**Kick-off: robotic soft serve vending machine**

Operators who run machines in cinemas and shopping centres want to sell soft serve without staff. They need a free-standing kiosk in which a robot prepares each cup in the customer's view. We expect to build 300 a year, at a middle price: operators compare us with ordinary vending machines, but will pay something for the spectacle.

**What it does.** One flavour, with a choice of three dry toppings and three sauces. The customer orders and pays at the machine, through a cashless reader on the trade's MDB link. A cup should be ready within a minute. One filling must last for at least 120 servings.

**What it must fit.**
- Operators' paper cups: 75 mm across the rim, 60 mm high, 160 ml. A full one weighs about 0.15 kg; rate the cup handling for 0.5 kg.
- An earthed 230 V, 50 Hz, 16 A socket, with a rated input of 1700 W.
- A space 1.1 m wide, 1.4 m deep and 2.6 m high, sign included.
- No more than 420 kg empty. Two people must be able to roll it into place on a flat floor.

**Daily care.** It stands with its back to a wall, so staff fill and clean it from the front. They wash it every day, and the parts that the ice cream runs through should come apart by hand, without tools. Repairs may be done from any side.

**Safety.** Customers, children among them, must not be able to reach moving machinery. Nothing that closes near a hand may press with more than 100 N. The machine has to pass IEC 60335-2-75 for vending appliances, and whatever touches food must be fit for it.

Processes and suppliers are open.

---

I start with the serving. A full cup of 150 g holds about 144 g of product, or 0.13 litres of mix at 1.1 kg per litre. So 120 servings need 16 litres of mix and 120 cups. The robot's load is small, 0.5 kg or 5 N. The hard parts are the space, the washing, and keeping hands away from the machinery.

**Getting a cup across a shallow room**

The freezer, compressor and condenser need most of the depth, so I put a bulkhead 400 mm behind the door's face. That leaves a show chamber about 340 mm deep behind the window. Cups wait at the right, the freezer's outlet is in the middle, sauces and toppings come next, and the customer's hatch is at the left, 738 mm from the cups. A turntable spanning that distance would be over 740 mm across and wouldn't fit. A six-axis arm would fit, but it costs too much for a middle-priced machine and most of its joints would idle.

I choose a carriage on a horizontal rail, a vertical lift and a short swinging arm. The outlets in use lie on one line, 292 mm behind the door's face, while the customer takes the cup at 70 mm. A 130 mm arm turning through 135° covers that difference. It also shifts the cup 92 mm sideways, so 655 mm of rail travel is enough.

The carriage runs at 400 mm/s. Even a screw of 10 mm lead would have to turn 40 times a second, where a stepper has little torque left, so I use a toothed belt that moves 100 mm a turn. The moving parts weigh roughly 5 kg. At 2 m/s² they need 10 N, plus friction and the pull of the coiled cable. The 1.9 N m stepper gives 60 N at speed. The cup hangs 258 mm in front of the rail and loads the 15 mm guide block with 5 × 0.258 = 1.3 N m. The weight of lift and carriage adds about 3 N m, and the sum of about 4.3 N m is still little for its size, as such blocks carry roughly 100 N m.

For the lift a belt would drop the cup when power goes, so I take an 8 mm screw of 4 mm lead. About 2 kg rides on it, or 20 N, against 100 N available at 60 mm/s. The swing carries no weight about its own axis, and a small stepper with a 5:1 gearbox gives it 1 N m. The arm is 4 mm stainless plate, 28 mm wide. At the hub's edge 5 N × 116 mm gives 8 MPa, and the steel yields at about 200.

**Freezing and drawing**

A pump-fed freezer would add a pump to the daily wash. I let the mix fall from a hopper into a horizontal barrel of 95 mm bore, which holds 2 litres. The hopper holds 267 × 350 × 195 mm, about 18 litres. A tube standing in the feed hole lets air in with the mix. Its inlet begins 8 mm above the floor, so 0.7 litres stay behind and about 130 servings come out.

The beater turns at 200 rpm. A 750 W, 1400 rpm motor gives 5.1 N m; a 7:1 ribbed belt turns that into 36 N m, about 32 after losses. An in-line gearbox would be dearer, and the belt can slip if the barrel freezes solid. The torque that stiff product needs must be tested. The motor's current shows how stiff it is, and stops the compressor in time. The beater plugs into its drive with a 12 mm tang, so it pulls out by the front with its seal and six loose acetal scrapers. Whatever passes the seal runs through a hose to the drip tray and stays out of the bearings.

The head is clear acrylic, milled from the block and polished, and four knob nuts hold it. An acetal piston in it opens a 19 mm port level with the barrel's floor, so the barrel drains. At 1 bar the port pushes the piston sideways with 0.1 × 284 = 28 N. The 300 N actuator has plenty left for the O-rings' friction.

The wash allows no tools, so the small fastenings here are knurled screws: one of M4 pins the piston to its actuator, and two of M3 hold the star nozzle. The M3 heads are 12 mm wide. In a valve block 44 mm wide they would sit 17.5 mm from the nozzle's axis and run 2.5 mm into its 28 mm body. The block is therefore 52 mm wide and they sit at 21 mm, which leaves 1 mm. With nozzle and pin off, the piston slides out downward over a bucket, and the head follows. Before they go back, the door is shut once and the touchscreen raises the actuator's rod by 28 mm. The rod reaches 20 mm into the piston, so head and piston then pass under it together.

**Cups, toppings and the customer's hand**

Nested cups take 5.5 mm each, so a tube 878 mm high at its low front edge holds about 160. Six scroll cams, geared together, carry the stack and part the lowest cup from the next. They are sintered from nylon powder, because a ramp of this shape would be slow to mill, and the undercut below it needs a mould with slides, which sintering saves. Toppings come from three bins with wire augers, and sauces from three cans by peristaltic pumps, in which the sauce touches only the hose.

A plain flap would let an arm into the chamber. I put a delivery cell behind a powered shutter. The cup rises into it through the floor, and carriage, lift and swing have no power unless the shutter is shut. The shutter's motor is limited to 60 N, its weight adds about 5 N, and a soft edge that switches at 10 N opens it again. A brake of 0.3 N m on the 8 mm lead screw resists 0.3 × 2π / 0.008 = 236 N of pushing up.

**Making 300 a year**

At this volume I avoid tooling. The frame is sawn 40 mm steel box, 2 mm thick, welded and powder coated with its skins. Chamber and food panels are laser-cut and folded 304, which needs generous flanges and bends that a brake can reach. Raw laser-cut edges would cut the hands of staff, so the panels that they handle go through a deburring machine before folding. The carriage's solid parts are milled or sawn aluminium, and shafts are turned stainless. Only the topping bins and their funnel are moulded, in polypropylene, since they need smooth food surfaces without seams. Motors, bearings, guides, compressor, condenser, screen, reader and power supplies are bought.

Two coiled cables follow the carriage and lift, and a slit conduit crosses to the door on its hinged side. Leads that would do harm in each other's sockets get unlike plugs.

The frame is welded and coated first, then come the chamber's lining, the mains gear and the beater motor. The freezer is built as a unit and slid in from behind, followed by the compressor and condenser. Dispensers, the bench-built rail, the door and the rear panels complete it. For filling, two panels on knurled nuts come off at the front. Repairs are done through the rear panels, and in the chamber through the door.

**Check against the brief**

- Size: met, within 1.1 × 1.4 × 2.6 m. It is 995 mm wide over lock and hinges, 1,246 mm deep from card reader to rear screws, and 2,327 mm high at the sign's tip.
- Mass: met by estimate. My budget is 340 kg and a sum of the pieces comes nearer 370, of the 420 allowed; the first machine must be weighed. Rolling: to be tested. On a flat floor the four casters carry about 370 / 4 = 93 kg each and are rated for 150. If a bump lifts one, two diagonal ones may briefly take 185 kg each. The trade allows for that by counting on three casters of four, and 370 / 3 = 123 kg is within the rating.
- Choice and payment: met, with three bins, three cans, a touchscreen and an MDB card reader.
- 120 servings: met narrowly, with 160 cups and about 130 servings from the hopper, provided that staff top it up once the empty barrel has filled. Without that, the barrel's share brings it down to about 120. Each bin and can holds about 2 litres, which gives 17 ml a serving even if all 120 customers choose the same one.
- Cup and 0.5 kg: met by calculation while the lift has power; whether it holds the load without power is to be tested.
- One minute: to be tested. The moves take about 15 s, which leaves 45 s for filling and toppings. The barrel holds about ten servings. After those, a steady cup a minute needs roughly 2.4 g/s × 150 J/g = 360 W of cooling, plus up to 670 W for the beater's own heat, which may be more than this compressor can give. A larger one would add to the 1700 W, so if it falls short: will the buyer accept a longer wait after ten cups?
- 1700 W: not shown yet, though the compressor's stop is set for it. The beater motor at full load draws nearer 1,000 W, compressor and fan take 820 W, and screen, computer, lights, valves and small motors up to about 200 W, which together would make about 2 kW. So the freezer board stops compressor and fan once the beater motor draws 1,700 − 1,020 = 680 W, and what still runs then takes 1,000 + 200 = 1,200 W at most. Just before the stop, however, the sum is 680 + 820 + 200 = 1,700 W, with no margin for my estimates. The input there must be measured, and the stop set lower if it is higher. Whether the product is stiff enough by then is to be tested. The average is to be measured. The socket itself has ample reserve, with 230 V × 16 A = 3,680 W.
- Filling and cleaning from the front: met. Hopper and barrel are washed in place.
- Without tools: met. Knob nuts hold the head, knurled screws hold piston and nozzle, and the beater pulls out with its seal and scrapers.
- Hand force: met by calculation, about 65 N of the 100 N allowed.
- Reach to machinery, IEC 60335-2-75 and food contact: to be tested.
- Price: not costed.

Some weak spots stay open. The lift's screw has a slope of about 10°, close to its nut's friction angle, so friction and the unpowered motor must hold the cup while the hatch is open; this needs a test. Even without friction the load turns the screw with only 20 N × 4 mm / 2π = 13 N mm, and a stepper of this size usually holds about 20 unpowered. If the lift still sinks, a screw of 2 mm lead must replace this one, at half the speed. There is no emergency stop button, only the door, hatch, panel and head switches and, behind a rear panel, the main breaker; the test to IEC 60335-2-75 must show whether they suffice. Nothing rinses itself. The condenser blows out at the back, so the machine needs a gap to the wall, for which the 1.4 m leave about 150 mm. A jammed auger could bend, so the motion board limits its motor's current; how low the limit can be is to be tested with the toppings.

**Open points**

The model that follows has neither the lift screw of 2 mm lead nor a larger compressor.
- Its release for the first machine waits for neither.
- The input and the product's stiffness at the compressor's stop, the augers' current limit and the lift's hold can be tested on the first machine, and the buyer's answer can come later.

design.py (build123d, millimetres) builds the pieces and their assembly, and ends with product, the parts list, where each made piece names the folder of its shop programs. Its other words: bodies: what moves as one, the first standing still; joins: how the copies of a body hold; joints: a tree, each at 0 in the pose drawn; stops: copies that meet at the end of a range; couples: gears, screws, belts and cables; springs: their two ends; cables: drawn only; order: each copy with the way it comes from, and how far; show: about six seconds of the product at work; yearly: how many are made in a year; spec: the ratings, loads, sizes and flows of such a product; drives: what moves each axis; tools: tool points with their payload; unit: two parts of one bought reducer or screw. Part 1 of 6:

FILE: design.py
"""Soft serve vending kiosk with a rail-borne cup carrier.

x runs to the right, y into the machine from the door's face, z up from the floor.
Each unit has an origin of its own (RAIL, CARRIER, FREEZER, ...), about which its pieces are built.
"""

import math

from build123d import *


# ---------------------------------------------------------------- features

CUT = Mode.SUBTRACT
CABINET = Location()
WAY = {"+x": Vector(1, 0, 0), "-x": Vector(-1, 0, 0), "+y": Vector(0, 1, 0), "-y": Vector(0, -1, 0), "+z": Vector(0, 0, 1), "-z": Vector(0, 0, -1)}
FACING = {"+x": Rot(0, 90, 0), "-x": Rot(0, -90, 0), "+y": Rot(-90, 0, 0), "-y": Rot(90, 0, 0), "+z": Rot(0, 0, 0), "-z": Rot(180, 0, 0)}
PITCH = {3: 0.5, 4: 0.7, 5: 0.8, 6: 1, 8: 1.25, 12: 1.75}  # ISO 261 coarse threads
CLEARANCE = {2.9: 3.4, 3: 3.4, 4: 4.5, 4.2: 4.8, 5: 5.5, 6: 6.6, 8: 9}  # ISO 273 medium
CLINCH = {5: (6.4, 8.7, 2), 6: (8.7, 11, 4)}  # self-clinching nuts: shank, body, height
PILOT = {2.9: 2.2, 4.2: 3.2}  # for tapping screws
LEAD_IN = 0.5


def about(middle, width):
    return middle - width / 2, middle + width / 2


def grid(us, vs):
    return [(u, v) for u in us for v in vs]


def polar(radius, angle):
    return radius * math.cos(math.radians(angle)), radius * math.sin(math.radians(angle))


def ring(radius, count, start=0):
    return [polar(radius, start + 360 * k / count) for k in range(count)]


def point(axis, along, spot):
    """The point at `along` on an axis; spot gives its other two coordinates, in the order x, y, z."""
    coordinates = list(spot)
    coordinates.insert("xyz".index(axis), along)
    return Vector(*coordinates)


def pad(axis, span, sketch, mode=Mode.ADD):
    """Extrudes a sketch along an axis, over the span."""
    low, high = sorted(span)
    plane = {"x": Plane.YZ.offset(low), "y": Plane.XZ.offset(-low), "z": Plane.XY.offset(low)}[axis]
    extrude((plane * sketch).faces(), amount=high - low, dir=WAY["+" + axis], mode=mode)


def oblong(u, v, r=0, spots=((0, 0),)):
    """A sketch of a rectangle between limits, with corner radius r, at each spot."""
    with BuildSketch() as sketch:
        with Locations([(a + sum(u) / 2, b + sum(v) / 2) for a, b in spots]):
            if r:
                RectangleRounded(abs(u[1] - u[0]), abs(v[1] - v[0]), r)
            else:
                Rectangle(abs(u[1] - u[0]), abs(v[1] - v[0]))
    return sketch.sketch


def discs(d, spots=((0, 0),)):
    with BuildSketch() as sketch:
        with Locations(list(spots)):
            Circle(d / 2)
    return sketch.sketch


def slots(length, width, spots, angle=0):
    with BuildSketch() as sketch:
        with Locations(list(spots)):
            SlotOverall(length, width, rotation=angle)
    return sketch.sketch


def outline(corners, r=0):
    with BuildSketch() as sketch:
        with BuildLine():
            Polyline(*corners, close=True)
        make_face()
        if r:
            fillet(sketch.vertices(), r)
    return sketch.sketch


def block(x, y, z, r=0, along="z", mode=Mode.ADD):
    """A box between limits; its edges along one axis get the radius r."""
    limits = {"x": x, "y": y, "z": z}
    span = limits.pop(along)
    pad(along, span, oblong(*limits.values(), r), mode)


def boss(axis, span, d, *spots):
    pad(axis, span, discs(d, spots or [(0, 0)]))


def bore(axis, span, d, *spots):
    pad(axis, span, discs(d, spots or [(0, 0)]), CUT)


def turned(axis, profile, mode=Mode.ADD):
    """Revolves a closed profile of (diameter, position) about an axis."""
    across = "y" if axis == "x" else "x"
    plane = Plane((0, 0, 0), x_dir=WAY["+" + across], z_dir=WAY["+" + across].cross(WAY["+" + axis]))
    revolve((plane * outline([(d / 2, s) for d, s in profile])).faces(), Axis((0, 0, 0), WAY["+" + axis]), mode=mode)


def lead_in(d, z, side, spot=(0, 0)):
    """The chamfer at the mouth of a seat, whose face lies at z and looks toward `side`."""
    with Locations(Pos(*spot, z) * FACING[side] * Pos(0, 0, -LEAD_IN / 2)):
        Cone(d / 2, d / 2 + LEAD_IN, LEAD_IN, mode=CUT)


def steps(*rows, chamfer=0.5, hole=0):
    """The profile of a shaft from rows of (diameter, from, to), chamfered at both ends, with a hole through it."""
    (d0, start, _), (d1, _, end) = rows[0], rows[-1]
    corners = [corner for d, a, b in rows for corner in ((d, a), (d, b))][1:-1]
    return [(hole, start), (d0 - 2 * chamfer, start), (d0, start + chamfer), *corners, (d1, end - chamfer), (d1 - 2 * chamfer, end), (hole, end)]


def coil(wire, radius, pitch, turns):
    """A right-handed coil of round wire about z, beginning on the x axis."""
    path = Edge.make_helix(pitch, pitch * turns, radius)
    with BuildSketch(Plane(path @ 0, z_dir=WAY["+y"])) as section:
        Circle(wire / 2)
    sweep(section.sketch, path, is_frenet=True)


def bent_tube(d, wall, corners, radius):
    """A tube, or with no wall a rod, along straights joined by bends of one radius."""
    edges = []
    start = Vector(corners[0])
    for a, b, c in zip(*([Vector(p) for p in corners[k:]] for k in range(3))):
        into, out = (b - a).normalized(), (c - b).normalized()
        back = radius * math.tan(math.radians(into.get_angle(out)) / 2)
        edges += [Edge.make_line(start, b - into * back), Edge.make_tangent_arc(b - into * back, into, b + out * back)]
        start = b + out * back
    with BuildSketch(Plane(corners[0], z_dir=edges[0] % 0)) as section:
        Circle(d / 2)
        if wall:
            Circle(d / 2 - wall, mode=CUT)
    sweep(section.sketch, Wire([*edges, Edge.make_line(start, corners[-1])]))


def gear(module, teeth, backlash, turn=0):
    """A sketch of involute teeth of 20 degrees; the first one's middle lies at the angle `turn`."""
    pitch_r = module * teeth / 2
    base, tip, root = pitch_r * math.cos(math.radians(20)), pitch_r + module, pitch_r - 1.25 * module
    involute = lambda r: math.tan(math.acos(base / r)) - math.acos(base / r)
    half = lambda r: math.degrees((math.pi * module / 2 - backlash) / (2 * pitch_r) + involute(pitch_r) - involute(max(r, base)))
    foot = max(base, root)
    with BuildSketch() as sketch:
        with BuildLine():
            for k in range(teeth):
                middle = turn + 360 * k / teeth
                for side in (-1, 1):
                    ThreePointArc(*(polar(r, middle + side * half(r)) for r in (foot, (foot + tip) / 2, tip)))
                    if foot > root:
                        Line(polar(root, middle + side * half(root)), polar(foot, middle + side * half(foot)))
                Line(polar(tip, middle - half(tip)), polar(tip, middle + half(tip)))
                Line(polar(root, middle + half(root)), polar(root, middle + 360 / teeth - half(root)))
        make_face()
    return sketch.sketch


def belt_loop(first, second, distance, thickness):
    """A sketch of a belt round two wheels of these diameters; the second lies `distance` along u."""
    lean = math.degrees(math.acos((first - second) / 2 / distance))
    with BuildSketch() as sketch:
        for more, mode in ((thickness, Mode.ADD), (0, CUT)):
            (u0, v0), (u1, v1) = polar(first / 2 + more, lean), polar(second / 2 + more, lean)
            with BuildLine():
                ThreePointArc((u0, v0), (-first / 2 - more, 0), (u0, -v0))
                ThreePointArc((distance + u1, v1), (distance + second / 2 + more, 0), (distance + u1, -v1))
                Line((u0, v0), (distance + u1, v1))
                Line((u0, -v0), (distance + u1, -v1))
            make_face(mode=mode)
    return sketch.sketch


# ---------------------------------------------------------------- sheet metal


def bend_radius(t):
    return t if t < 3 else 1.5 * t


def flange(t, corner, edge, span, out, up, height, ears=(0, 0), radius=0):
    """A bend and its leg. The wall that carries it runs toward `out`, and the leg rises toward `up`;
    corner is a point on their sharp outside corner, which lies along the axis `edge`. Ears widen the leg to close a box's corners."""
    inner = radius or bend_radius(t)
    outer, k = inner + t, "xyz".index(edge)
    flat = lambda p: tuple(c for i, c in enumerate(p) if i != k)
    centre, slant = corner + (up - out) * outer, (out - up).normalized()
    with BuildSketch() as quarter:
        with BuildLine():
            for r in (inner, outer):
                ThreePointArc(flat(centre - up * r), flat(centre + slant * r), flat(centre + out * r))
            for way in (-up, out):
                Line(flat(centre + way * inner), flat(centre + way * outer))
        make_face()
    pad(edge, span, quarter.sketch)
    a, b = flat(centre + out * inner), flat(corner + up * height)
    pad(edge, (span[0] - ears[0], span[1] + ears[1]), oblong((a[0], b[0]), (a[1], b[1])))


def tray(t, x, y, z, base, sides, lips=None, radius=0):
    """Folded sheet inside the limits x, y, z: the face `base`, and a flange on each of the sides.
    sides: their names, for the full depth, or {name: height}; a negative height folds outward from the base.
    lips: {side: width} at the flange's far edge, outward, or inward if negative."""
    limits, lips = {"x": x, "y": y, "z": z}, lips or {}
    face = lambda name: limits[name[1]][name[0] == "+"]
    inward = lambda name: 1 if name[0] == "-" else -1
    inner = radius or bend_radius(t)
    if isinstance(sides, str):
        sides = dict.fromkeys(sides.split(), limits[base[1]][1] - limits[base[1]][0])
    flat = {axis: [face(s + axis) + inward(s + axis) * (inner + t) * (s + axis in sides) for s in "-+"] for axis in "xyz"}
    flat[base[1]] = (face(base), face(base) + inward(base) * t)
    block(*flat.values())
    for side, height in sides.items():
        edge = next(axis for axis in "xyz" if axis not in (base[1], side[1]))
        out, up = WAY[side], -WAY[base] * math.copysign(1, height)
        corner = WAY["+" + side[1]] * face(side) + WAY["+" + base[1]] * flat[base[1]][height < 0]
        ears = [(inner - 0.3) * (sides.get(s + edge, 0) * height > 0) for s in "-+"]
        lip = lips.get(side, 0)
        flange(t, corner, edge, flat[edge], out, up, abs(height) - (inner + t) * bool(lip), (0, 0) if lip else ears, radius)
        if lip:
            flange(t, corner + up * abs(height) - out * t * (lip > 0), edge, flat[edge], up, out * math.copysign(1, lip), abs(lip) + t * (lip > 0))


# ---------------------------------------------------------------- screws

# Machine screws on moving and shaking pieces, set screws and the head's studs get thread locker. Knurled screws, which come out at each wash, get none.
FIXINGS = []
SCREW_KINDS = {"ISO4762": "Cap", "ISO7380": "Button", "ISO4026": "Set", "TAPPING": "Tapping", "KNURLED": "Knurled"}


class Fixing:
    """Like screws in one pattern. Their heads look toward `side` and bear on the face at `face`; grip is what they clamp
    before the thread begins. `at` places the pattern, once for each copy of the unit that it belongs to."""

    def __init__(self, screw, side, face, spots, grip, at=CABINET, body="cabinet"):
        self.screw, self.side, self.spots, self.grip, self.body = screw, side, spots, grip, body
        self.d, self.length = (float(v) for v in screw.split()[-1].lstrip("M").split("x"))
        self.own = [Pos(point(side[1], face, spot)) * FACING[side] for spot in spots]
        self.places = [unit * place for unit in (at if isinstance(at, list) else [at]) for place in self.own]
        first = sum(len(other.places) for other in FIXINGS if other.screw == screw)
        self.name = f"{SCREW_KINDS[screw.split()[0]]} screw {screw.split()[1]}"
        self.copies = [f"{self.name}-{first + k + 1}" for k in range(len(self.places))]
        FIXINGS.append(self)

    def seen_from(self, origin):
        return self.own if origin is None else [origin.inverse() * place for place in self.places]

    def drill(self, d, start, end, origin=None):
        with Locations([place * Pos(0, 0, -(start + end) / 2) for place in self.seen_from(origin)]):
            Cylinder(d / 2, end - start, mode=CUT)

    def nuts(self, beyond=0):
        """The places of nuts that stand on the far face, that much beyond the grip."""
        return [place * Pos(0, 0, -self.grip - beyond) * FACING["-z"] for place in self.places]

    def threads(self, depth, origin=None):
        """The tapped holes of the part that the screws go into."""
        return [{"male": False, "d": self.d, "pitch": PITCH[self.d], "from": tuple((p * Pos(0, 0, -self.grip)).position),
                 "to": tuple((p * Pos(0, 0, -self.grip - depth)).position)} for p in self.seen_from(origin)]


def clear(*fixings, origin=None):
    """Clearance holes. origin: where the piece is built."""
    for f in fixings:
        f.drill(CLEARANCE[f.d], 0, f.grip, origin)


def tap_through(*fixings, origin=None, depth=0):
    """Threads, or pilot holes for tapping screws, through the wall under the grip."""
    for f in fixings:
        f.drill(PILOT.get(f.d, f.d), f.grip, f.grip + depth if depth else f.length + 2, origin)


def tap_blind(*fixings, origin=None):
    """Threads two pitches deeper than the screws, in holes three pitches deeper again."""
    for f in fixings:
        f.drill(f.d, f.grip, f.length + 2 * PITCH[f.d], origin)
        f.drill(f.d - PITCH[f.d], f.grip, f.length + 5 * PITCH[f.d], origin)


def counterbore(fixing, d, depth):
    fixing.drill(d, -depth, 0)


def screws(name):
    screw = make_screw(name)
    return [place * screw for f in FIXINGS if f.screw == name for place in f.places]


def hexagon(across_flats):
    with BuildSketch() as sketch:
        RegularPolygon(across_flats / 2, 6, major_radius=False)
    return sketch.sketch


def make_screw(name):
    standard, size = name.split()
    d, length = (float(v) for v in size.lstrip("M").split("x"))
    tip = [(0, -length), (0.2 * d, -length), (d, 0.8 * d - length)] if standard == "TAPPING" else [(0, -length), (0.78 * d, -length), (d, 0.11 * d - length)]
    with BuildPart() as screw:
        if standard == "ISO4762":
            head, high = {3: 5.5, 4: 7, 5: 8.5, 6: 10, 8: 13}[d], d
            turned("z", [*tip, (d, 0), (head, 0), (head, 0.9 * high), (0.9 * head, high), (0, high)])
        elif standard == "ISO7380":
            head, high = {3: 5.7, 4: 7.6, 5: 9.5, 6: 10.5, 8: 14}[d], 0.55 * d
            turned("z", [*tip, (d, 0), (head, 0), (head, 0.15 * high), (0.88 * head, 0.45 * high), (0.8 * d, high), (0, high)])
        elif standard == "TAPPING":
            head, high = 1.9 * d, 0.83 * d
            turned("z", [*tip, (d, 0), (head, 0), (head, 0.55 * high), (0.65 * head, high), (0, high)])
        elif standard == "KNURLED":  # its knurl is left off
            head, high = {3: 12, 4: 16}[d], {3: 2.5, 4: 3.5}[d]
            turned("z", [*tip, (d, 0), (head, 0), (head, high), (0, high)])
        else:  # ISO 4026 set screw
            high = 0
            turned("z", [*tip, (d, 0), (0, 0)])
        if standard != "KNURLED":
            pad("z", (high - 0.35 * d, high), hexagon(d * (0.8 if standard == "ISO4762" else 0.5)), CUT)
    return screw.part


def make_sleeve(inside, outside, length):
    """A plain ring on z = 0: washers, standoffs, bearing rings and lip seals."""
    with BuildPart() as sleeve:
        boss("z", (0, length), outside)
        bore("z", (0, length), inside)
    return sleeve.part


BEARINGS = {"608": (8, 12.5, 22, 7), "688": (8, 10.6, 16, 5), "6204": (20, 28.6, 47, 14)}  # bore, inner ring, outside, width


SEATS = {size: row[2] - 0.015 for size, row in BEARINGS.items()}  # M7


def make_inner_ring(size):
    hole, shoulder, _, width = BEARINGS[size]
    return make_sleeve(hole, shoulder, width)


def make_outer_ring(size):
    _, shoulder, outside, width = BEARINGS[size]
    with BuildPart() as outer:
        land, gap = (shoulder + outside) / 2, shoulder + 0.2
        turned("z", [(gap, 0.3), (land, 0.3), (land, 0), (outside, 0), (outside, width), (land, width), (land, width - 0.3), (gap, width - 0.3)])
    return outer.part


def make_o_ring(inside, cord):
    with BuildPart() as o_ring:
        Torus((inside + cord) / 2, cord / 2)
    return o_ring.part


E_CLIP = (7, 0.95)  # its groove


def make_e_clip():
    with BuildPart() as clip:  # DIN 6799, groove 7
        boss("z", (0, 0.9), 14)
        bore("z", (0, 0.9), E_CLIP[0])
        block((0, 7), about(0, 5.8), (0, 0.9), mode=CUT)
    return clip.part


def e_clip_groove(axis, start):
    turned(axis, [(E_CLIP[0], start), (12, start), (12, start + E_CLIP[1]), (E_CLIP[0], start + E_CLIP[1])], CUT)  # DIN 6799


SENSOR_HOLES = [(-10, 0), (10, 0)]
SENSOR_T = 7


def make_sensor():
    """The flat case of the proximity, its face looks along z."""
    with BuildPart() as sensor:
        block(about(0, 30), about(0, 12), (0, SENSOR_T), 2)
        bore("z", (0, SENSOR_T), 3.4, *SENSOR_HOLES)
    return sensor.part


def sensor_screws(at, screw="ISO7380 M3x10", body="cabinet"):
    return Fixing(screw, "+z", SENSOR_T, SENSOR_HOLES, SENSOR_T, at, body)


NEMA17 = grid((-15.5, 15.5), (-15.5, 15.5))  # NEMA 17 face: M3 on a 31 square, pilot 22
NEMA23 = grid((-23.57, 23.57), (-23.57, 23.57))  # NEMA 23 face: 47.14 square, pilot 38.1
NEMA17_THREADS = [{"male": False, "d": 3, "pitch": 0.5, "from": (u, v, 0), "to": (u, v, -5)} for u, v in NEMA17]


def octagon(width, corner):
    a, b = width / 2, width / 2 - corner
    return outline([(a, b), (b, a), (-b, a), (-a, b), (-a, -b), (-b, -a), (b, -a), (a, -b)])


def make_nema17_stator(length, shaft):
    """Its face lies on z = 0, and the shaft points along z."""
    with BuildPart() as stator:
        pad("z", (-length, 0), octagon(42.3, 4))
        boss("z", (0, 2), 22)
        bore("z", (-5, 0), 3, *NEMA17)
        bore("z", (-length + 4, 2), shaft + 0.1)
        bore("z", (-length + 8, -8), 26)
    return stator.part


def make_rotor(length, shaft, reach, flat=0, core=25.6):
    """The rotor of a bought motor of that length, with a flat on its shaft toward x."""
    with BuildPart() as rotor:
        boss("z", (-length + 4.1, reach), shaft)
        boss("z", (-length + 8.1, -8.1), core)
        if flat:
            block((shaft / 2 - 0.5, shaft), about(0, shaft), (reach - flat, reach), mode=CUT)
    return rotor.part


GEAR_MOTOR_EARS = [(-24, 0), (24, 0)]
GEAR_MOTOR_LONG, GEAR_MOTOR_SHAFT, GEAR_MOTOR_FLANGE = 62, 22, 3


def make_gear_motor_case():
    with BuildPart() as case:
        block(about(0, 58), about(0, 38), (-GEAR_MOTOR_FLANGE, 0), 8)
        boss("z", (-26, 0), 37)
        boss("z", (-GEAR_MOTOR_LONG, -26), 33)
        bore("z", (-GEAR_MOTOR_FLANGE, 0), 4.5, *GEAR_MOTOR_EARS)
        bore("z", (-GEAR_MOTOR_LONG + 4, 0), 6.1)
        bore("z", (-GEAR_MOTOR_LONG + 8, -8), 20)
    return case.part


def make_gear_motor_output():
    return make_rotor(GEAR_MOTOR_LONG, 6, GEAR_MOTOR_SHAFT, 14, 19.6)


def gear_motor_screws(at, screw="ISO7380 M4x8"):
    return Fixing(screw, "-z", -GEAR_MOTOR_FLANGE, GEAR_MOTOR_EARS, GEAR_MOTOR_FLANGE, at)


NUT_HOLES, NUT_FLANGE, NUT_BORE = ring(8, 4, 45), 3.5, 10.3  # T8 flange nut: M3 on a 16 circle
NUT_THREADS = [{"male": False, "d": 3, "pitch": 0.5, "from": (u, v, 0), "to": (u, v, NUT_FLANGE)} for u, v in NUT_HOLES]


def make_lead_nut(hole):
    with BuildPart() as nut:
        turned("z", [(8.1, 0), (22, 0), (22, NUT_FLANGE), (10.2, NUT_FLANGE), (10.2, 15), (8.1, 15)])
        bore("z", (0, NUT_FLANGE), hole, *NUT_HOLES)
    return nut.part


# ---------------------------------------------------------------- cabinet

TUBE, TUBE_WALL, TUBE_R = 40, 2, 4  # the frame's box section
SKIN, LINER, PANEL = 1.5, 1, 1.2
CLAD = 1.2  # sides, roof and rear panels
FRAME_X, FRAME_Y, FRAME_Z = 478, (67.5, 1198), (110, 1890)
POST_X, INSIDE_X = FRAME_X - TUBE / 2, FRAME_X - TUBE
WALL_Y = 400  # the back of the bulkhead, which closes the chamber
WALL_FACE = WALL_Y - PANEL
POST_Y = (FRAME_Y[0] + TUBE / 2, WALL_Y + TUBE / 2, FRAME_Y[1] - TUBE / 2)
RAIL_Z = (FRAME_Z[0] + TUBE / 2, FRAME_Z[1] - TUBE / 2)
MID_Z = sum(FRAME_Z) / 2
SHORT_Y, LONG_Y = (POST_Y[0] + TUBE / 2, WALL_Y), (WALL_Y + TUBE, POST_Y[2] - TUBE / 2)
BASE_Z, BASE_T, ROOF_Z = FRAME_Z[0] + TUBE, 3, FRAME_Z[1] - TUBE
BASE_RAIL_Y = 705  # a cross rail under the base plate takes the beater belt's pull and the compressor's weight
DECK_Z, DECK_T, DECK_RAILS_Y, UPPER_RAIL_Z = 730, 2, (490, 850), 1330
POST_HOLES = [MID_Z + side * z for side in (-1, 1) for z in (110, 440, 770)]
STRINGER_T, STRINGER_Z, STRINGER_HOLES = 8, (398, 1000, 1600), (140, 313, 343)
LINER_X = FRAME_X - STRINGER_T - LINER
FLOOR_Z = 185
CASTER_X, CASTER_Y, CASTER_PLATE, CASTER_WHEEL = 405, (FRAME_Y[0] + 66, FRAME_Y[1] - 66), 12, 72
CASTER_Z = FRAME_Z[0] - CASTER_PLATE
SIDES = [CABINET, Pos(0, 0, 2 * MID_Z) * Rot(0, 180, 0)]
REAR_PANELS = [Pos(0, FRAME_Y[1], MID_Z) * Rot(0, turn, 0) for turn in (0, 180)]
CASTERS = [Pos(side * CASTER_X, y, CASTER_Z) * Rot(0, 0, 90 - 90 * side) for side in (1, -1) for y in CASTER_Y]
CASTER_PLATES = [Pos(CASTER_X, CASTER_Y[0], CASTER_Z + CASTER_PLATE / 2), Pos(CASTER_X, CASTER_Y[1], CASTER_Z + CASTER_PLATE / 2) * Rot(180, 0, 0),
                 Pos(-CASTER_X, CASTER_Y[0], CASTER_Z + CASTER_PLATE / 2) * Rot(0, 180, 0), Pos(-CASTER_X, CASTER_Y[1], CASTER_Z + CASTER_PLATE / 2) * Rot(0, 0, 180)]
LINTEL = Pos(0, POST_Y[0], RAIL_Z[1])
CROSS_RAILS = [Pos(0, y, z) for y, z in grid(POST_Y, RAIL_Z[:1]) + grid(DECK_RAILS_Y, [DECK_Z - TUBE / 2]) + grid(POST_Y[1:], RAIL_Z[1:]) + [(BASE_RAIL_Y, RAIL_Z[0])]]
SHORT_RAILS = [Pos(x, sum(SHORT_Y) / 2, z) * Rot(0, 0, 90) for x, z in [(x, z) for z in RAIL_Z for x in (POST_X, -POST_X)]]
LONG_RAILS = [Pos(x, sum(LONG_Y) / 2, z) * Rot(0, 0, 90) for x, z in [(x, z) for z in (RAIL_Z[0], DECK_Z - TUBE / 2, RAIL_Z[1]) for x in (POST_X, -POST_X)] + [(POST_X, UPPER_RAIL_Z)]]
STRINGERS = [Pos(side * (FRAME_X - STRINGER_T / 2), 0, z) for side in (1, -1) for z in STRINGER_Z]
LINERS = [Pos(side * (LINER_X + LINER / 2), 0, 0) for side in (1, -1)]
GASKETS = [Pos(side * 470, FRAME_Y[0] - CLAD, MID_Z) for side in (1, -1)]
GASKET_W, GASKET_SQUEEZE = 8, 2.1  # skinned soft PU foam, 4 kPa; its round crown pushes with about 25 N a metre, 65 N at the lock
DRIP_TRAY = ((-192, 450), (115, 385), (FLOOR_Z, FLOOR_Z + 40))
TRAY_ENDS = [Pos(x, 0, 0) for x in (DRIP_TRAY[0][0] - LINER, DRIP_TRAY[0][1])]
WINDOW_OPENING, SERVICE_OPENING = ((-350, -82), (1210, 1305)), ((0, 310), (640, 704))
TOPPING_OPENING, HOPPER_OPENING = ((-418, -63), (1145, 1425)), ((-20, 300), (1290, 1620))  # bins, cans and the hopper's lid come out through these
HOPPER_PANEL_LOW = 1230
TOPPING_STUDS, HOPPER_STUDS = (grid((x0 - 10, x1 + 10), (z0 + 20, z1 - 20)) for (x0, x1), (z0, z1) in (TOPPING_OPENING, HOPPER_OPENING))
PANEL_STUDS = [Pos(x, WALL_Y, z) * FACING["-y"] for x, z in TOPPING_STUDS + HOPPER_STUDS]
VENT, VENT_X, VENT_Z = (140, 10), (-115, 40, 195), range(440, 831, 15)  # the lower rear panel's slots face the condenser, the upper one's let air in
LIGHT_STRIPS = [Pos(side * LINER_X, 120, 1010) * FACING[way] for side, way in ((1, "-x"), (-1, "+x"))]
TOP_LIGHT = Pos(115, 120, ROOF_Z - PANEL) * FACING["-z"]
UV_LAMP = Pos(140, WALL_FACE, 1700) * FACING["-y"]
FRONT_POSTS = [Pos(x, POST_Y[0], MID_Z) * Rot(0, 90, 0) for x in (POST_X, -POST_X)]
DOOR_SWITCH = Pos(INSIDE_X, FRAME_Y[0] + 10, 1770) * FACING["-x"]
CORD_GLAND, GLAND_HOLE, GLAND_HIGH, GROMMET_HOLE = Pos(300, 1040, BASE_Z + BASE_T), 16.5, 25, 12

TAP = "TAPPING 4.2x9.5"
BULKHEAD_SCREWS = Fixing("ISO7380 M4x8", "-y", WALL_FACE, grid((-POST_X, POST_X), POST_HOLES), PANEL)
REAR_SCREWS = Fixing("ISO7380 M4x8", "+y", CLAD, [(x, z - MID_Z) for x, z in grid((-POST_X, POST_X), POST_HOLES[3:])], CLAD, REAR_PANELS)
LINER_SPOTS = grid(STRINGER_HOLES[:1], STRINGER_Z) + grid(STRINGER_HOLES[2:], STRINGER_Z[1:])
LINER_SCREWS = [Fixing("ISO7380 M5x8", way, side * LINER_X, LINER_SPOTS, LINER) for side, way in ((1, "-x"), (-1, "+x"))]
FLOOR_SCREWS = Fixing(TAP, "+y", WALL_Y, grid((-380, 0, 380), [FLOOR_Z - 14]), PANEL)
CEILING_SCREWS = Fixing(TAP, "-y", WALL_FACE - PANEL, grid((-380, 0, 300), [ROOF_Z - 15]), PANEL)
LINTEL_SCREWS = Fixing("ISO7380 M4x8", "-z", ROOF_Z - PANEL, grid((-380, 0, 380), POST_Y[:1]), PANEL)


def cover_screws(opening, t, seat):
    (x0, x1), (z0, z1) = opening
    return Fixing(TAP, "-y", seat - t, grid((x0 - 10, x1 + 10), (z0, z1)), t)


WINDOW_SCREWS, SERVICE_SCREWS = cover_screws(WINDOW_OPENING, 3, WALL_FACE - PANEL), cover_screws(SERVICE_OPENING, PANEL, WALL_FACE)
UV_SCREWS = Fixing(TAP, "+z", 2, [(-115, 0), (115, 0)], 2, UV_LAMP)
DOOR_SWITCH_SCREWS = sensor_screws(DOOR_SWITCH, "TAPPING 2.9x13")


def box_section(w, h):
    with BuildSketch() as section:
        RectangleRounded(w, h, TUBE_R)
        RectangleRounded(w - 2 * TUBE_WALL, h - 2 * TUBE_WALL, TUBE_R - TUBE_WALL, mode=CUT)
    return section.sketch


def make_rail(length):
    with BuildPart() as rail:
        pad("x", about(0, length), box_section(TUBE, TUBE))
    return rail.part


def make_cross_rail():
    return make_rail(2 * INSIDE_X)


def make_lintel():
    with BuildPart() as lintel:
        add(make_cross_rail())
        tap_through(LINTEL_SCREWS, origin=LINTEL)
    return lintel.part


def make_short_rail():
    return make_rail(SHORT_Y[1] - SHORT_Y[0])


def make_long_rail():
    return make_rail(LONG_Y[1] - LONG_Y[0])


def make_front_post():
    with BuildPart() as post:  # both are drilled alike; the right one carries the door's switch
        add(make_rail(FRAME_Z[1] - FRAME_Z[0]))
        tap_through(DOOR_SWITCH_SCREWS, origin=FRONT_POSTS[0])
    return post.part


def make_tapped_post():
    with BuildPart() as post:  # all four are drilled alike; the left middle one carries the cans' rack
        pad("z", about(0, FRAME_Z[1] - FRAME_Z[0]), box_section(TUBE, TUBE))
        bore("y", (-TUBE / 2, 0), 4, *[(0, z - MID_Z) for z in POST_HOLES])
        tap_through(CAN_RACK_SCREWS, origin=Pos(-POST_X, POST_Y[1], MID_Z))
    return post.part


def make_stringer():
    with BuildPart() as stringer:
        block(about(0, STRINGER_T), SHORT_Y, about(0, 30))
        bore("x", about(0, STRINGER_T), 5, *[(y, 0) for y in STRINGER_HOLES])
    return stringer.part


def make_caster_plate():
    with BuildPart() as plate:
        edge_x, edge_y = FRAME_X - CASTER_X - 8, FRAME_Y[0] - CASTER_Y[0] + 8
        pad("z", about(0, CASTER_PLATE), outline([(edge_x, edge_y), (edge_x, 70), (20, 70), (-70, -20), (-70, edge_y)], 5))
        bore("z", about(0, CASTER_PLATE), 12)
    return plate.part


def make_caster():
    with BuildPart() as caster:  # one solid: it rolls and swivels, and has a brake
        axle = (-8, CASTER_WHEEL / 2 - CASTER_Z)
        for side in (-1, 1):
            boss("y", (side * 7, side * 27), CASTER_WHEEL, axle)
        fillet(caster.edges().filter_by(GeomType.CIRCLE), 4)
        boss("y", (-7, 7), CASTER_WHEEL - 10, axle)
        turned("z", [(0, -42), (20, -42), (16, -6), (22, -6), (22, 0), (12, 0), (12, 15), (0, 15)])
    return caster.part


def make_side_skin():
    with BuildPart() as skin:
        tray(CLAD, (INSIDE_X, FRAME_X + CLAD), (FRAME_Y[0] - CLAD, FRAME_Y[1] + CLAD), FRAME_Z, "+x", "-y")
    return skin.part


def make_roof():
    with BuildPart() as roof:
        block(about(0, 2 * (FRAME_X + CLAD)), (FRAME_Y[0] - CLAD, FRAME_Y[1] + CLAD), (FRAME_Z[1], FRAME_Z[1] + CLAD), 2 * CLAD)
    return roof.part


def make_base_plate():
    with BuildPart() as base:
        z, outer, notch = (BASE_Z, BASE_Z + BASE_T), FRAME_X - 15, INSIDE_X - 2
        half = [(notch, WALL_Y + 15), (notch, LONG_Y[0] + 2), (outer, LONG_Y[0] + 2), (outer, LONG_Y[1] - 2), (notch, LONG_Y[1] - 2), (notch, FRAME_Y[1] - 15)]
        pad("z", z, outline(half + [(-x, y) for x, y in reversed(half)]))
        pad("z", z, slots(110, 10, grid((-300, -150, 0, 150), range(830, 1011, 20))), CUT)  # air inlet
        bore("z", z, GLAND_HOLE, tuple(CORD_GLAND.position)[:2])
        for fixing in BASE_FIXINGS:
            fixing.drill(CLINCH[6][0], fixing.grip, fixing.grip + BASE_T, CABINET)
    return base.part


def make_deck():
    with BuildPart() as deck:
        z = (DECK_Z, DECK_Z + DECK_T)
        block(about(HEAD_X, 400), (WALL_Y + 10, DECK_RAILS_Y[1] + 10), z, 5)
        block(about(HEAD_X, 270), about(HEAD_Y + PULLEY_Y + 22, 94), z, 10, mode=CUT)
        bore("z", z, 12, (HEAD_X, HEAD_Y + WEEP_Y))
        clear(FREEZER_SCREWS, origin=CABINET)
    return deck.part


def make_rear_panel():
    with BuildPart() as panel:
        tray(CLAD, about(0, 2 * INSIDE_X - 10), (-20, CLAD), (1, ROOF_Z - MID_Z - 5), "+y", "-z +z")
        block(about(0, 2 * FRAME_X - 2), (0, CLAD), (1 + 2 * CLAD, ROOF_Z - MID_Z - 5 - 2 * CLAD))
        pad("y", (0, CLAD), slots(*VENT, grid(VENT_X, VENT_Z)), CUT)
        clear(REAR_SCREWS)
    return panel.part


def gasket_section(high):
    """A D whose back lies on the x axis."""
    with BuildSketch() as section:
        r, middle = GASKET_W / 2, GASKET_W / 2 - high
        with BuildLine():
            Polyline((-r, middle), (-r, 0), (r, 0), (r, middle))
            ThreePointArc((r, middle), (0, -high), (-r, middle))
        make_face()
    return section.sketch


def make_door_gasket():
    with BuildPart() as gasket:
        pad("z", about(0, FRAME_Z[1] - FRAME_Z[0] - 40), gasket_section(FRAME_Y[0] - CLAD - DOOR_DEEP + GASKET_SQUEEZE))
    return gasket.part


def make_cross_gasket():
    with BuildPart() as gasket:
        pad("x", about(0, 2 * INSIDE_X - 2), Rot(0, 0, -90) * gasket_section(FRAME_Y[0] - DOOR_DEEP + GASKET_SQUEEZE))
    return gasket.part


def make_bulkhead():
    with BuildPart() as wall:
        y = (WALL_FACE, WALL_Y)
        block(about(0, 2 * LINER_X - 1), y, (BASE_Z + 1, ROOF_Z - 1))
        for x, z in (TOPPING_OPENING, HOPPER_OPENING, SERVICE_OPENING, FREEZER_OPENING):
            block(x, y, z, 8, "y", CUT)
        pad("y", y, slots(BIN_LIFT + SPOUT_D + 0.4, SPOUT_D + 0.4, grid(BIN_X, [AUGER_Z + BIN_LIFT / 2]), 90), CUT)  # the spouts lift out through these
        bore("y", y, 4, *TOPPING_STUDS, *HOPPER_STUDS)
        bore("y", y, PUMP_MOTOR_D + 1, *PUMP_SPOTS)
        pad("y", y, slots(*LOOM_SLOT), CUT)
        bore("y", y, GROMMET_HOLE, *WALL_WAYS.values())
        bore("y", y, GLAND_HOLE, WALL_GLAND)
        clear(BULKHEAD_SCREWS, FLOOR_SCREWS, PILLAR_REAR_SCREWS, origin=CABINET)
        tap_through(CEILING_SCREWS, SERVICE_SCREWS, UV_SCREWS, FASCIA_SCREWS, CONTROL_BOX_SCREWS, TOPPING_BOX_SCREWS, SHELF_WALL_SCREWS,
                    PUMP_SCREWS, CUP_BRACKET_SCREWS, TUBE_HOLDER_SCREWS, CUP_SENSOR_SCREWS, BOX_SCREWS, origin=CABINET)
        for fixing in BOX_UNIT_SCREWS:  # room for their tips, which come through the electrical box's floor
            fixing.drill(6, fixing.grip, fixing.length, CABINET)
    return wall.part


def make_liner():
    with BuildPart() as liner:
        x = about(0, LINER)
        block(x, (SHORT_Y[0] + 1, WALL_FACE - 0.3), (BASE_Z + 1, ROOF_Z - 1))
        bore("x", x, CLEARANCE[5], *LINER_SPOTS, *grid(STRINGER_HOLES[1:], STRINGER_Z[:1]))
    return liner.part


def make_chamber_floor():
    with BuildPart() as floor:
        tray(PANEL, about(0, 2 * LINER_X - 3), (SHORT_Y[0] + 1, WALL_FACE), (BASE_Z, FLOOR_Z), "+z", "-x +x -y +y")
        tap_through(FLOOR_SCREWS)
    return floor.part


def make_ceiling():
    with BuildPart() as ceiling:
        tray(PANEL, about(0, 2 * INSIDE_X - 2), (FRAME_Y[0] + 5, WALL_FACE), (ROOF_Z - 25, ROOF_Z), "+z", "+y")
        clear(CEILING_SCREWS, LINTEL_SCREWS)
    return ceiling.part


def make_drip_tray():
    with BuildPart() as pan:  # a trough, made tight by its two welded ends
        tray(LINER, *DRIP_TRAY, "-z", "-y +y", {"-y": -12, "+y": -12})
    return pan.part


def make_tray_end():
    with BuildPart() as end:
        block((0, LINER), *DRIP_TRAY[1:], 2 * LINER, "x")
    return end.part


def make_wall_cover(opening, fixing, seat):
    with BuildPart() as cover:
        (x0, x1), (z0, z1) = opening
        block((x0 - 20, x1 + 20), (seat - fixing.grip, seat), (z0 - 16, z1 + 16), 5, "y")
        clear(fixing)
    return cover.part


def make_topping_window():
    return make_wall_cover(WINDOW_OPENING, WINDOW_SCREWS, WALL_FACE - PANEL)


def make_topping_panel():
    with BuildPart() as panel:  # comes off by hand, with its window, for the daily filling
        ((x0, x1), (z0, z1)), y = TOPPING_OPENING, (WALL_FACE - PANEL, WALL_FACE)
        block((x0 - 19, x1 + 19), y, (z0 - 8, z1 + 16), 5, "y")
        block(WINDOW_OPENING[0], y, WINDOW_OPENING[1], 8, "y", CUT)
        bore("y", y, CLEARANCE[5], *TOPPING_STUDS)
        tap_through(WINDOW_SCREWS)
    return panel.part


def make_hopper_panel():
    with BuildPart() as panel:  # comes off by hand, by the lip at its foot
        (x0, x1), (_, z1) = HOPPER_OPENING
        tray(PANEL, (x0 - 20, x1 + 20), (WALL_FACE - 14, WALL_FACE), (HOPPER_PANEL_LOW, z1 + 16), "+y", "-z")
        bore("y", (WALL_FACE - PANEL, WALL_FACE), CLEARANCE[5], *HOPPER_STUDS)
    return panel.part


def make_panel_stud():
    with BuildPart() as stud:  # self-clinching, M4 x 12
        turned("z", [(0, 0), (4, 0), (4, 11.5), (3.1, 12), (0, 12)])
    return stud.part


def make_knurled_nut():
    with BuildPart() as nut:  # its knurl is left off
        turned("z", [(4, 0), (8, 0), (8, 5.2), (16, 5.2), (16, 9.2), (4, 9.2)])
    return nut.part


def make_service_panel():
    return make_wall_cover(SERVICE_OPENING, SERVICE_SCREWS, WALL_FACE)


def make_light_strip(length, saddles=()):
    with BuildPart() as strip:
        block(about(0, length), about(0, 16), (0, 8), 3, "x")
        for x in saddles:
            block(about(x, 12), about(0, 22), (0, 11), 2, "x")
    return strip.part


def make_uv_lamp():
    with BuildPart() as lamp:
        block(about(0, 250), about(0, 30), (0, 2))
        block(about(0, 210), about(0, 30), (2, 32), 8, "x")
        clear(UV_SCREWS)
    return lamp.part


def make_gland():
    with BuildPart() as gland:
        turned("z", [(10, -8), (16, -8), (16, 0), (15.2, 0), (15.2, 5.5), (21.2, 5.5), (21.2, 19), (15.2, GLAND_HIGH), (10, GLAND_HIGH)])
        pad("z", (0, 3.5), hexagon(19))
        bore("z", (0, 3.5), 10)
    return gland.part


def make_conduit_fitting():
    with BuildPart() as fitting:  # its bore passes a video plug
        d, hole, high = FITTING
        pad("z", (0, 5), hexagon(36))
        turned("z", [(hole, -10), (d, -10), (d, 5), (30, 5), (30, 8), (34, 8), (34, high - 4), (30, high), (hole, high)])
        bore("z", (0, 5), hole)
    return fitting.part


def make_nut(d, across_flats, high=5):
    with BuildPart() as nut:
        pad("z", (0, high), hexagon(across_flats))
        bore("z", (0, high), d)
    return nut.part


def make_grommet():
    with BuildPart() as grommet:
        turned("z", [(8.2, -1.5), (13, -1.5), (14.5, 0), (GROMMET_HOLE, 0), (GROMMET_HOLE, PANEL), (16, PANEL), (16, PANEL + 1), (14, PANEL + 2), (8.2, PANEL + 2)])
    return grommet.part


# ---------------------------------------------------------------- door

DOOR_W, DOOR_Z, DOOR_R, DOOR_DEEP = 990, (85, 1925), 90, 61.5
DOOR_MID = sum(DOOR_Z) / 2
WINDOW_X, WINDOW_W, WINDOW_H, WINDOW_R = 115, 608, 1688, 54  # inside the trim
TRIM_W, TRIM_T, TRIM_R, TRIM_GROOVE = 26, 10, 3, (3, 1.5)
GLASS_T, GLASS_LAP = 6, 10
GLASS_BACK = SKIN + GLASS_T
STILE = (30, 60, 1650)
STILE_X, STILE_Y = DOOR_W / 2 - SKIN - STILE[0] / 2, DOOR_DEEP - STILE[1] / 2
SCREEN_X, SCREEN_Z, SCREEN_W, SCREEN_H, SCREEN_DEEP = 119, 1403, 432, 734, 45
DISPLAY = (393, 698)  # 32 inch, 16:9
SCREEN, SCREEN_CABLE = Pos(SCREEN_X, 0, SCREEN_Z), (-170, 320)
SCREEN_BODY, SCREEN_SEAL, SCREEN_SQUEEZE = (SCREEN_W - 24, SCREEN_H - 24), 1.5, 0.3  # a rubber channel keeps all steel off the glass
STRIP_X = -350  # the middle of hatch, reader and spoon flap
PLATE_T = 4
PLATE_Y = SKIN + PLATE_T
HATCH_Z, HATCH_W, HATCH_STROKE = (723, 917), (113, 157), 200
SHUTTER_W, SHUTTER_Z, SHUTTER_Y = 176, (712, 927), (PLATE_Y + 0.4, PLATE_Y + 0.4 + SKIN)
SPOON_W, SPOON_Z, SPOON_STROKE = 96, (1315, 1435), 110
FLAP_W, FLAP_Z = 116, (1309, 1441)
GUIDE_W, GUIDE_T, GUIDE_LAP, GUIDE_END = 18, 8.5, 6.5, 10
HATCH_GUIDE_LONG, SPOON_GUIDE_LONG = SHUTTER_Z[1] - 2 * SKIN - SHUTTER_Z[0] + HATCH_STROKE, FLAP_Z[1] - FLAP_Z[0] + SPOON_STROKE
HATCH_GUIDES = [Pos(STRIP_X + side * (SHUTTER_W / 2 + 0.4), PLATE_Y, SHUTTER_Z[0] + HATCH_GUIDE_LONG / 2) * Rot(0, 90 - 90 * side, 0) for side in (1, -1)]
SPOON_GUIDES = [Pos(STRIP_X + side * (FLAP_W / 2 + 0.4), PLATE_Y, FLAP_Z[0] + SPOON_GUIDE_LONG / 2) * Rot(0, 90 - 90 * side, 0) for side in (1, -1)]
SPOON_BIN_W, SPOON_BIN_Z = 150, (1285, 1450)
READER = Pos(STRIP_X, 0, 1190)
READER_W, READER_H, READER_DEEP = 105, 120, 45
HATCH_SCREW, HATCH_MOTOR_Z, HATCH_MOTOR_LONG, HATCH_BRAKE_LONG, HATCH_LEAD = (-286, 31), 1152, 34, 30, 8  # the nut sits on the shutter's folded top
HATCH_SCREW_LONG, HATCH_FLAG_X = 230, -235  # the screw ends above the delivery cell
HATCH_MOTOR = Pos(*HATCH_SCREW, HATCH_MOTOR_Z) * FACING["-z"]
HATCH_NUT = Pos(*HATCH_SCREW, SHUTTER_Z[1])
HATCH_SENSORS = [Pos(HATCH_FLAG_X, PLATE_Y, z) * FACING["+y"] for z in (SHUTTER_Z[1] - 7, SHUTTER_Z[1] - 7 + HATCH_STROKE)]  # shut, open
EDGE_W, EDGE_BACK, EDGE_NOSE, EDGE_LEAD, SMALL_GROMMET_HOLE = 152, 17, 16, (STRIP_X - 60, 15), 6  # the shutter's soft, sensing edge
CELL_W, CELL_Y, CELL_Z, CELL_LIP = 160, (PLATE_Y + GUIDE_T, 135), (718, 920), 24
HAND_SENSOR = Pos(STRIP_X, 70, CELL_Z[1] - SKIN) * FACING["-z"]  # looks down on the cup, and on the hand that takes it
CLIP_X = WINDOW_W / 2 + 19
CLIPS = [Pos(WINDOW_X + side * CLIP_X, SKIN, DOOR_MID + z) * Rot(0, 90 - 90 * side, 0) for side in (1, -1) for z in (-690, -230, 230, 690)]
HALVES = [Rot(0, 0, 0), Rot(0, 180, 0)]
HINGE_D, HINGE_BACK, HINGE_LONG, HINGE_PIN = 16, 9.5, 50, (8, 28)
HINGE = (-FRAME_X - CLAD - HINGE_BACK, DOOR_DEEP + HINGE_BACK)
HINGES = [Pos(*HINGE, z) for z in (330, 1000, 1680)]
DOG_X, DOG_Y, DOG_Z, DOG_PAD_T = (-310, -230), (DOOR_DEEP, DOOR_DEEP + 25), (FRAME_Z[0] - 18, FRAME_Z[0] - 2), 8
LOCK = Pos(DOOR_W / 2, STILE_Y, 1060) * FACING["+x"]
LOCK_D, LOCK_LONG, HOOK_T = 19, 62, 3
KEEPER = Pos(INSIDE_X, POST_Y[0], 1060) * FACING["-x"]
LOCK_STILE = Pos(STILE_X, STILE_Y, DOOR_MID)
BUFFER_LONG, BUFFER_W, BUFFER_T = 14, 34, 12
DOOR_STOPS = [Pos(STILE_X - STILE[0] / 2, FRAME_Y[0] - CLAD - BUFFER_W / 2, z) * FACING["-x"] for z in about(DOOR_MID, 1000)]  # they set the gaskets' squeeze
DOOR_MAGNET, MAGNET_HIGH = Pos(STILE_X - STILE[0] / 2, DOOR_DEEP - 10, DOOR_SWITCH.position.Z) * FACING["-x"], 32
SIGN = Pos(0, 0, DOOR_Z[1])
SIGN_FACE, SIGN_RING, SIGN_BACK, SIGN_W = 4, 20, 2, 860
SIGN_RINGS = [SIGN * Pos(0, SIGN_FACE + k * SIGN_RING, 0) for k in range(2)]
SIGN_ROOM = ((-400, 400), (28, 222))
SIGN_LIGHT = SIGN * Pos(0, SIGN_FACE + 2 * SIGN_RING, 125) * FACING["-y"]
SIGN_CABLE = (-300, SIGN_FACE + 1.5 * SIGN_RING)

# From the left foot over cone, clouds and cup to the right foot: a corner, or the middle and the end of an arc.
SIGN_EDGE = [[(-430, 107)], [(-447, 125), (-453, 152)], [(-487, 190), (-466, 226)], [(-469, 252), (-453, 272)], [(-442, 320), (-402, 354)], [(-384, 374), (-373, 396)],
             [(-365, 402), (-357, 395)], [(-353, 369)], [(-310, 359), (-287, 330)], [(-262, 318), (-250, 295)], [(-231, 274)], [(-180, 273), (-130, 253)], [(25, 272), (192, 249)],
             [(255, 259), (320, 260)], [(335, 288), (360, 307)], [(371, 324), (392, 332)], [(392, 342), (378, 344)], [(394, 360), (411, 344)], [(408, 314)], [(418, 284), (425, 250)],
             [(417, 207)], [(427, 190), (430, 170)], [(430, 0)]]

CLIP_SCREWS = Fixing("ISO7380 M3x16", "+y", 10, [(0, 0)], 10 + SKIN, CLIPS, "door")
SCREEN_SCREWS = Fixing("ISO7380 M6x10", "+y", SCREEN_DEEP + PANEL, grid((-100, 100), (-200, 200)), PANEL, SCREEN, "door")  # VESA 200 x 400
READER_SCREWS = Fixing("ISO7380 M4x12", "+y", PLATE_Y, grid((-35, 35), (-40, 40)), PLATE_Y, READER, "door")
HATCH_GUIDE_SCREWS = Fixing("ISO7380 M4x12", "+y", GUIDE_T, grid([6], (-170, 0, 170)), GUIDE_T, HATCH_GUIDES, "door")
SPOON_GUIDE_SCREWS = Fixing("ISO7380 M4x12", "+y", GUIDE_T, grid([6], (-100, 100)), GUIDE_T, SPOON_GUIDES, "door")
SPOON_BIN_SCREWS = Fixing("ISO7380 M4x5", "+y", PLATE_Y + SKIN, grid(about(STRIP_X, SPOON_BIN_W + 22), (SPOON_BIN_Z[0] + 20, SPOON_BIN_Z[1] - 20)), SKIN, body="door")
HATCH_BRACKET_SCREWS = Fixing("ISO7380 M4x5", "+y", PLATE_Y + 2, grid(about(HATCH_SCREW[0], 26), [HATCH_MOTOR_Z + 55]), 2, body="door")
HATCH_MOTOR_SCREWS = Fixing("ISO7380 M3x6", "+z", 2, NEMA17, 2, HATCH_MOTOR, "door")
HATCH_NUT_SCREWS = Fixing("ISO7380 M3x6", "-z", -SKIN, NUT_HOLES[::2], SKIN, HATCH_NUT, "shutter")
HATCH_SENSOR_SCREWS, HAND_SENSOR_SCREWS = sensor_screws(HATCH_SENSORS, body="door"), sensor_screws(HAND_SENSOR, "TAPPING 2.9x13", "door")
CELL_SCREW_Z = (-140, -40)  # from the guides' middle
CELL_SCREWS = Fixing(TAP, "+y", CELL_Y[0] + SKIN, [tuple((guide * Pos(5.5, 0, 0)).position + (0, 0, z))[::2] for guide in HATCH_GUIDES for z in CELL_SCREW_Z], SKIN, body="door")
DOG_SCREWS = Fixing("ISO4762 M6x35", "+y", DOG_Y[1], grid(about(sum(DOG_X) / 2, 50), [sum(DOG_Z) / 2]), DOG_Y[1] - DOG_Y[0] + SKIN, body="door")
DOOR_STOP_SCREWS = Fixing("TAPPING 4.2x19", "+z", BUFFER_T, [(0, 0)], BUFFER_T, DOOR_STOPS, "door")
DOOR_MAGNET_SCREWS = sensor_screws(DOOR_MAGNET, "TAPPING 2.9x13", "door")
HOOK_SCREW = Fixing("ISO7380 M6x10", "-z", -LOCK_LONG - HOOK_T - 0.1, [(0, 0)], HOOK_T, LOCK, "lock")
SIGN_SCREWS = Fixing("TAPPING 4.2x16", "-z", -SKIN, grid((-350, -120, 120, 350), [SIGN_RING / 2]), SKIN, SIGN_RINGS, "door")


def hatch_opening(margin):
    (low, high), (z0, z1) = (w / 2 + margin for w in HATCH_W), HATCH_Z
    return outline([(STRIP_X - low, z0 - margin), (STRIP_X + low, z0 - margin), (STRIP_X + high, z1 + margin), (STRIP_X - high, z1 + margin)], 6)


def door_openings(y, margin):
    pad("y", y, hatch_opening(margin), CUT)
    block(about(STRIP_X, SPOON_W + 2 * margin), y, (SPOON_Z[0] - margin, SPOON_Z[1] + margin), 3, "y", CUT)
    bore("y", y, 16, (STRIP_X, READER.position.Z))
    clear(READER_SCREWS, origin=CABINET)


def make_door_skin():
    with BuildPart() as skin:
        block(about(0, DOOR_W), (0, SKIN), DOOR_Z, DOOR_R, "y")
        block(about(WINDOW_X, WINDOW_W), (0, SKIN), about(DOOR_MID, WINDOW_H), WINDOW_R, "y", CUT)
        door_openings((0, SKIN), 0)
        clear(CLIP_SCREWS, origin=CABINET)
    return skin.part


def rim_half(side):
    """Half of the door's rim, from the middle of the top to the middle of the bottom."""
    tray(SKIN, tuple(sorted((0, side * DOOR_W / 2))), (SKIN, DOOR_DEEP), DOOR_Z, "+x" if side > 0 else "-x", "-z +z", radius=DOOR_R - SKIN)
    clear(SIGN_SCREWS, origin=CABINET)


def make_right_rim():
    with BuildPart() as rim:
        rim_half(1)
        bore("x", (STILE_X, DOOR_W / 2), LOCK_D + 0.5, (STILE_Y, LOCK.position.Z))
    return rim.part


def make_left_rim():
    with BuildPart() as rim:
        rim_half(-1)
        bore("z", (DOOR_Z[1] - SKIN, DOOR_Z[1]), 8, SIGN_CABLE)
    return rim.part


def make_hinge_stile():
    with BuildPart() as stile:
        pad("z", about(0, STILE[2]), box_section(*STILE[:2]))
    return stile.part


def make_lock_stile():
    with BuildPart() as stile:
        add(make_hinge_stile())
        bore("x", about(0, STILE[0]), LOCK_D + 0.5, (0, LOCK.position.Z - DOOR_MID))
        tap_through(DOOR_MAGNET_SCREWS, DOOR_STOP_SCREWS, origin=LOCK_STILE)
    return stile.part


def make_door_back():
    """Closes the door above and below the cabinet, and ties its stiles together."""
    with BuildPart() as back:
        y, top, inside = (DOOR_DEEP - SKIN, DOOR_DEEP), (DOOR_Z[1] - DOOR_Z[0]) / 2 - SKIN - 0.05, DOOR_W - 2 * SKIN - 0.1
        block(about(0, inside), y, (-top, top), DOOR_R - SKIN, "y")
        block(about(0, DOOR_W), y, (-top, STILE[2] / 2), mode=CUT)
        block(about(0, inside - 2 * STILE[0]), y, (0, WINDOW_H / 2 + GLASS_LAP + 1), 10, "y", CUT)
    return back.part


def make_door_sill():
    with BuildPart() as sill:  # the lower back, drilled for the dog
        add(Pos(0, 0, DOOR_MID) * HALVES[1] * make_door_back())
        clear(DOG_SCREWS)
    return sill.part


def make_dog_pad():
    with BuildPart() as backing:
        block((DOG_X[0] - 20, DOG_X[1] + 20), (DOOR_DEEP - SKIN - DOG_PAD_T, DOOR_DEEP - SKIN), (DOOR_Z[0] + SKIN, DOOR_Z[0] + SKIN + 40))
        tap_through(DOG_SCREWS)
    return backing.part


def make_door_dog():
    """Reaches under the frame, so that the shut door can rise by 2 only: neither off its hinge pins nor out of its lock."""
    with BuildPart() as dog:
        block(DOG_X, DOG_Y, DOG_Z)
        clear(DOG_SCREWS)
    return dog.part


def make_door_plate():
    with BuildPart() as plate:
        block((-458, -218), (SKIN, PLATE_Y), (665, 1670), 6, "y")
        door_openings((SKIN, PLATE_Y), 2)
        tap_through(HATCH_GUIDE_SCREWS, SPOON_GUIDE_SCREWS, SPOON_BIN_SCREWS, HATCH_BRACKET_SCREWS, HATCH_SENSOR_SCREWS, DOOR_TERMINAL_SCREWS, origin=CABINET, depth=PLATE_T)
    return plate.part


def hinge_knuckle(z, turn):
    """A drop-shaped section whose back is welded on."""
    boss("z", z, HINGE_D)
    pad("z", z, Rot(0, 0, turn) * outline([(4, -6.5), (HINGE_BACK, -3), (HINGE_BACK, 3), (4, 6.5)]))


def make_hinge_pin():
    with BuildPart() as pin:
        hinge_knuckle((-HINGE_LONG, 0), 0)
        turned("z", steps((HINGE_PIN[0] - 0.1, -1, HINGE_PIN[1]), chamfer=1))
    return pin.part


def make_hinge_socket():
    with BuildPart() as socket:
        hinge_knuckle((0, HINGE_LONG), -90)
        bore("z", (0, HINGE_PIN[1] + 3), HINGE_PIN[0])
    return socket.part


def make_keeper():
    with BuildPart() as keeper:
        turned("z", steps((10, 0, 16)))
    return keeper.part


def make_lock_body():
    with BuildPart() as body:
        turned("z", [(12.1, 2), (22, 2), (24, 0), (LOCK_D, 0), (LOCK_D, -LOCK_LONG), (12.1, -LOCK_LONG)])
    return body.part


def make_lock_nut():
    with BuildPart() as nut:
        z = (-SKIN - STILE[0] - 4, -SKIN - STILE[0])
        pad("z", z, hexagon(24))
        bore("z", z, LOCK_D)
    return nut.part


def make_lock_barrel():
    with BuildPart() as barrel:
        end = -LOCK_LONG - 0.1
        turned("z", [(0, 3), (16, 3), (16, 2.1), (12, 2.1), (12, end), (0, end)])
        block(about(0, 8), about(0, 8), (end - HOOK_T, end))
        block(about(0, 8), about(0, 1.5), (-10, 3), mode=CUT)
        HOOK_SCREW.drill(HOOK_SCREW.d, 0, 14)
    return barrel.part


def make_lock_hook():
    """A hand pushes the door onto its stops, and the long straight nose turns down behind the keeper."""
    with BuildPart() as hook:
        z, reach = (-LOCK_LONG - HOOK_T - 0.1, -LOCK_LONG - 0.1), POST_Y[0] - STILE_Y
        pad("z", z, outline([(10, -10), (-25, -10), (-25, reach + 23), (28, reach + 23), (28, reach + 5.1), (-5, reach + 5.1), (-5, 10), (10, 10)], 1))
        block(about(0, 8.15), about(0, 8.15), z, mode=CUT)
    return hook.part


def make_window_trim():
    """Half of the trim, from the middle of the top to the middle of the bottom."""
    with BuildPart() as trim:
        block(about(0, WINDOW_W + 2 * TRIM_W), (-TRIM_T, 0), about(0, WINDOW_H + 2 * TRIM_W), WINDOW_R + TRIM_W, "y")
        block(about(0, WINDOW_W), (-TRIM_T, 0), about(0, WINDOW_H), WINDOW_R, "y", CUT)
        fillet(trim.faces().filter_by(Axis.Y).edges(), TRIM_R)
        outer, inner = (oblong(about(0, WINDOW_W + 2 * m), about(0, WINDOW_H + 2 * m), WINDOW_R + m) for m in about(TRIM_W / 2, TRIM_GROOVE[0])[::-1])
        pad("y", (-TRIM_T, TRIM_GROOVE[1] - TRIM_T), outer - inner, CUT)
        split(bisect_by=Plane.YZ)
        tap_blind(CLIP_SCREWS, origin=Pos(WINDOW_X, 0, DOOR_MID))
    return trim.part


def make_glass():
    with BuildPart() as glass:
        y = (SKIN, GLASS_BACK)
        block(about(WINDOW_X, WINDOW_W + 2 * GLASS_LAP), y, about(DOOR_MID, WINDOW_H + 2 * GLASS_LAP), WINDOW_R + GLASS_LAP, "y")
        block(about(SCREEN_X, SCREEN_BODY[0] + 2 * SCREEN_SEAL), y, about(SCREEN_Z, SCREEN_BODY[1] + 2 * SCREEN_SEAL), 8 + SCREEN_SEAL, "y", CUT)
    return glass.part


def make_glass_clip():
    with BuildPart() as clip:
        glass_edge = WINDOW_W / 2 + GLASS_LAP - CLIP_X
        block((glass_edge - 8, 8), (0, 10), about(0, 30))
        block((glass_edge - 8, glass_edge + 1), (0, GLASS_T), about(0, 30), mode=CUT)
        clear(CLIP_SCREWS)
    return clip.part
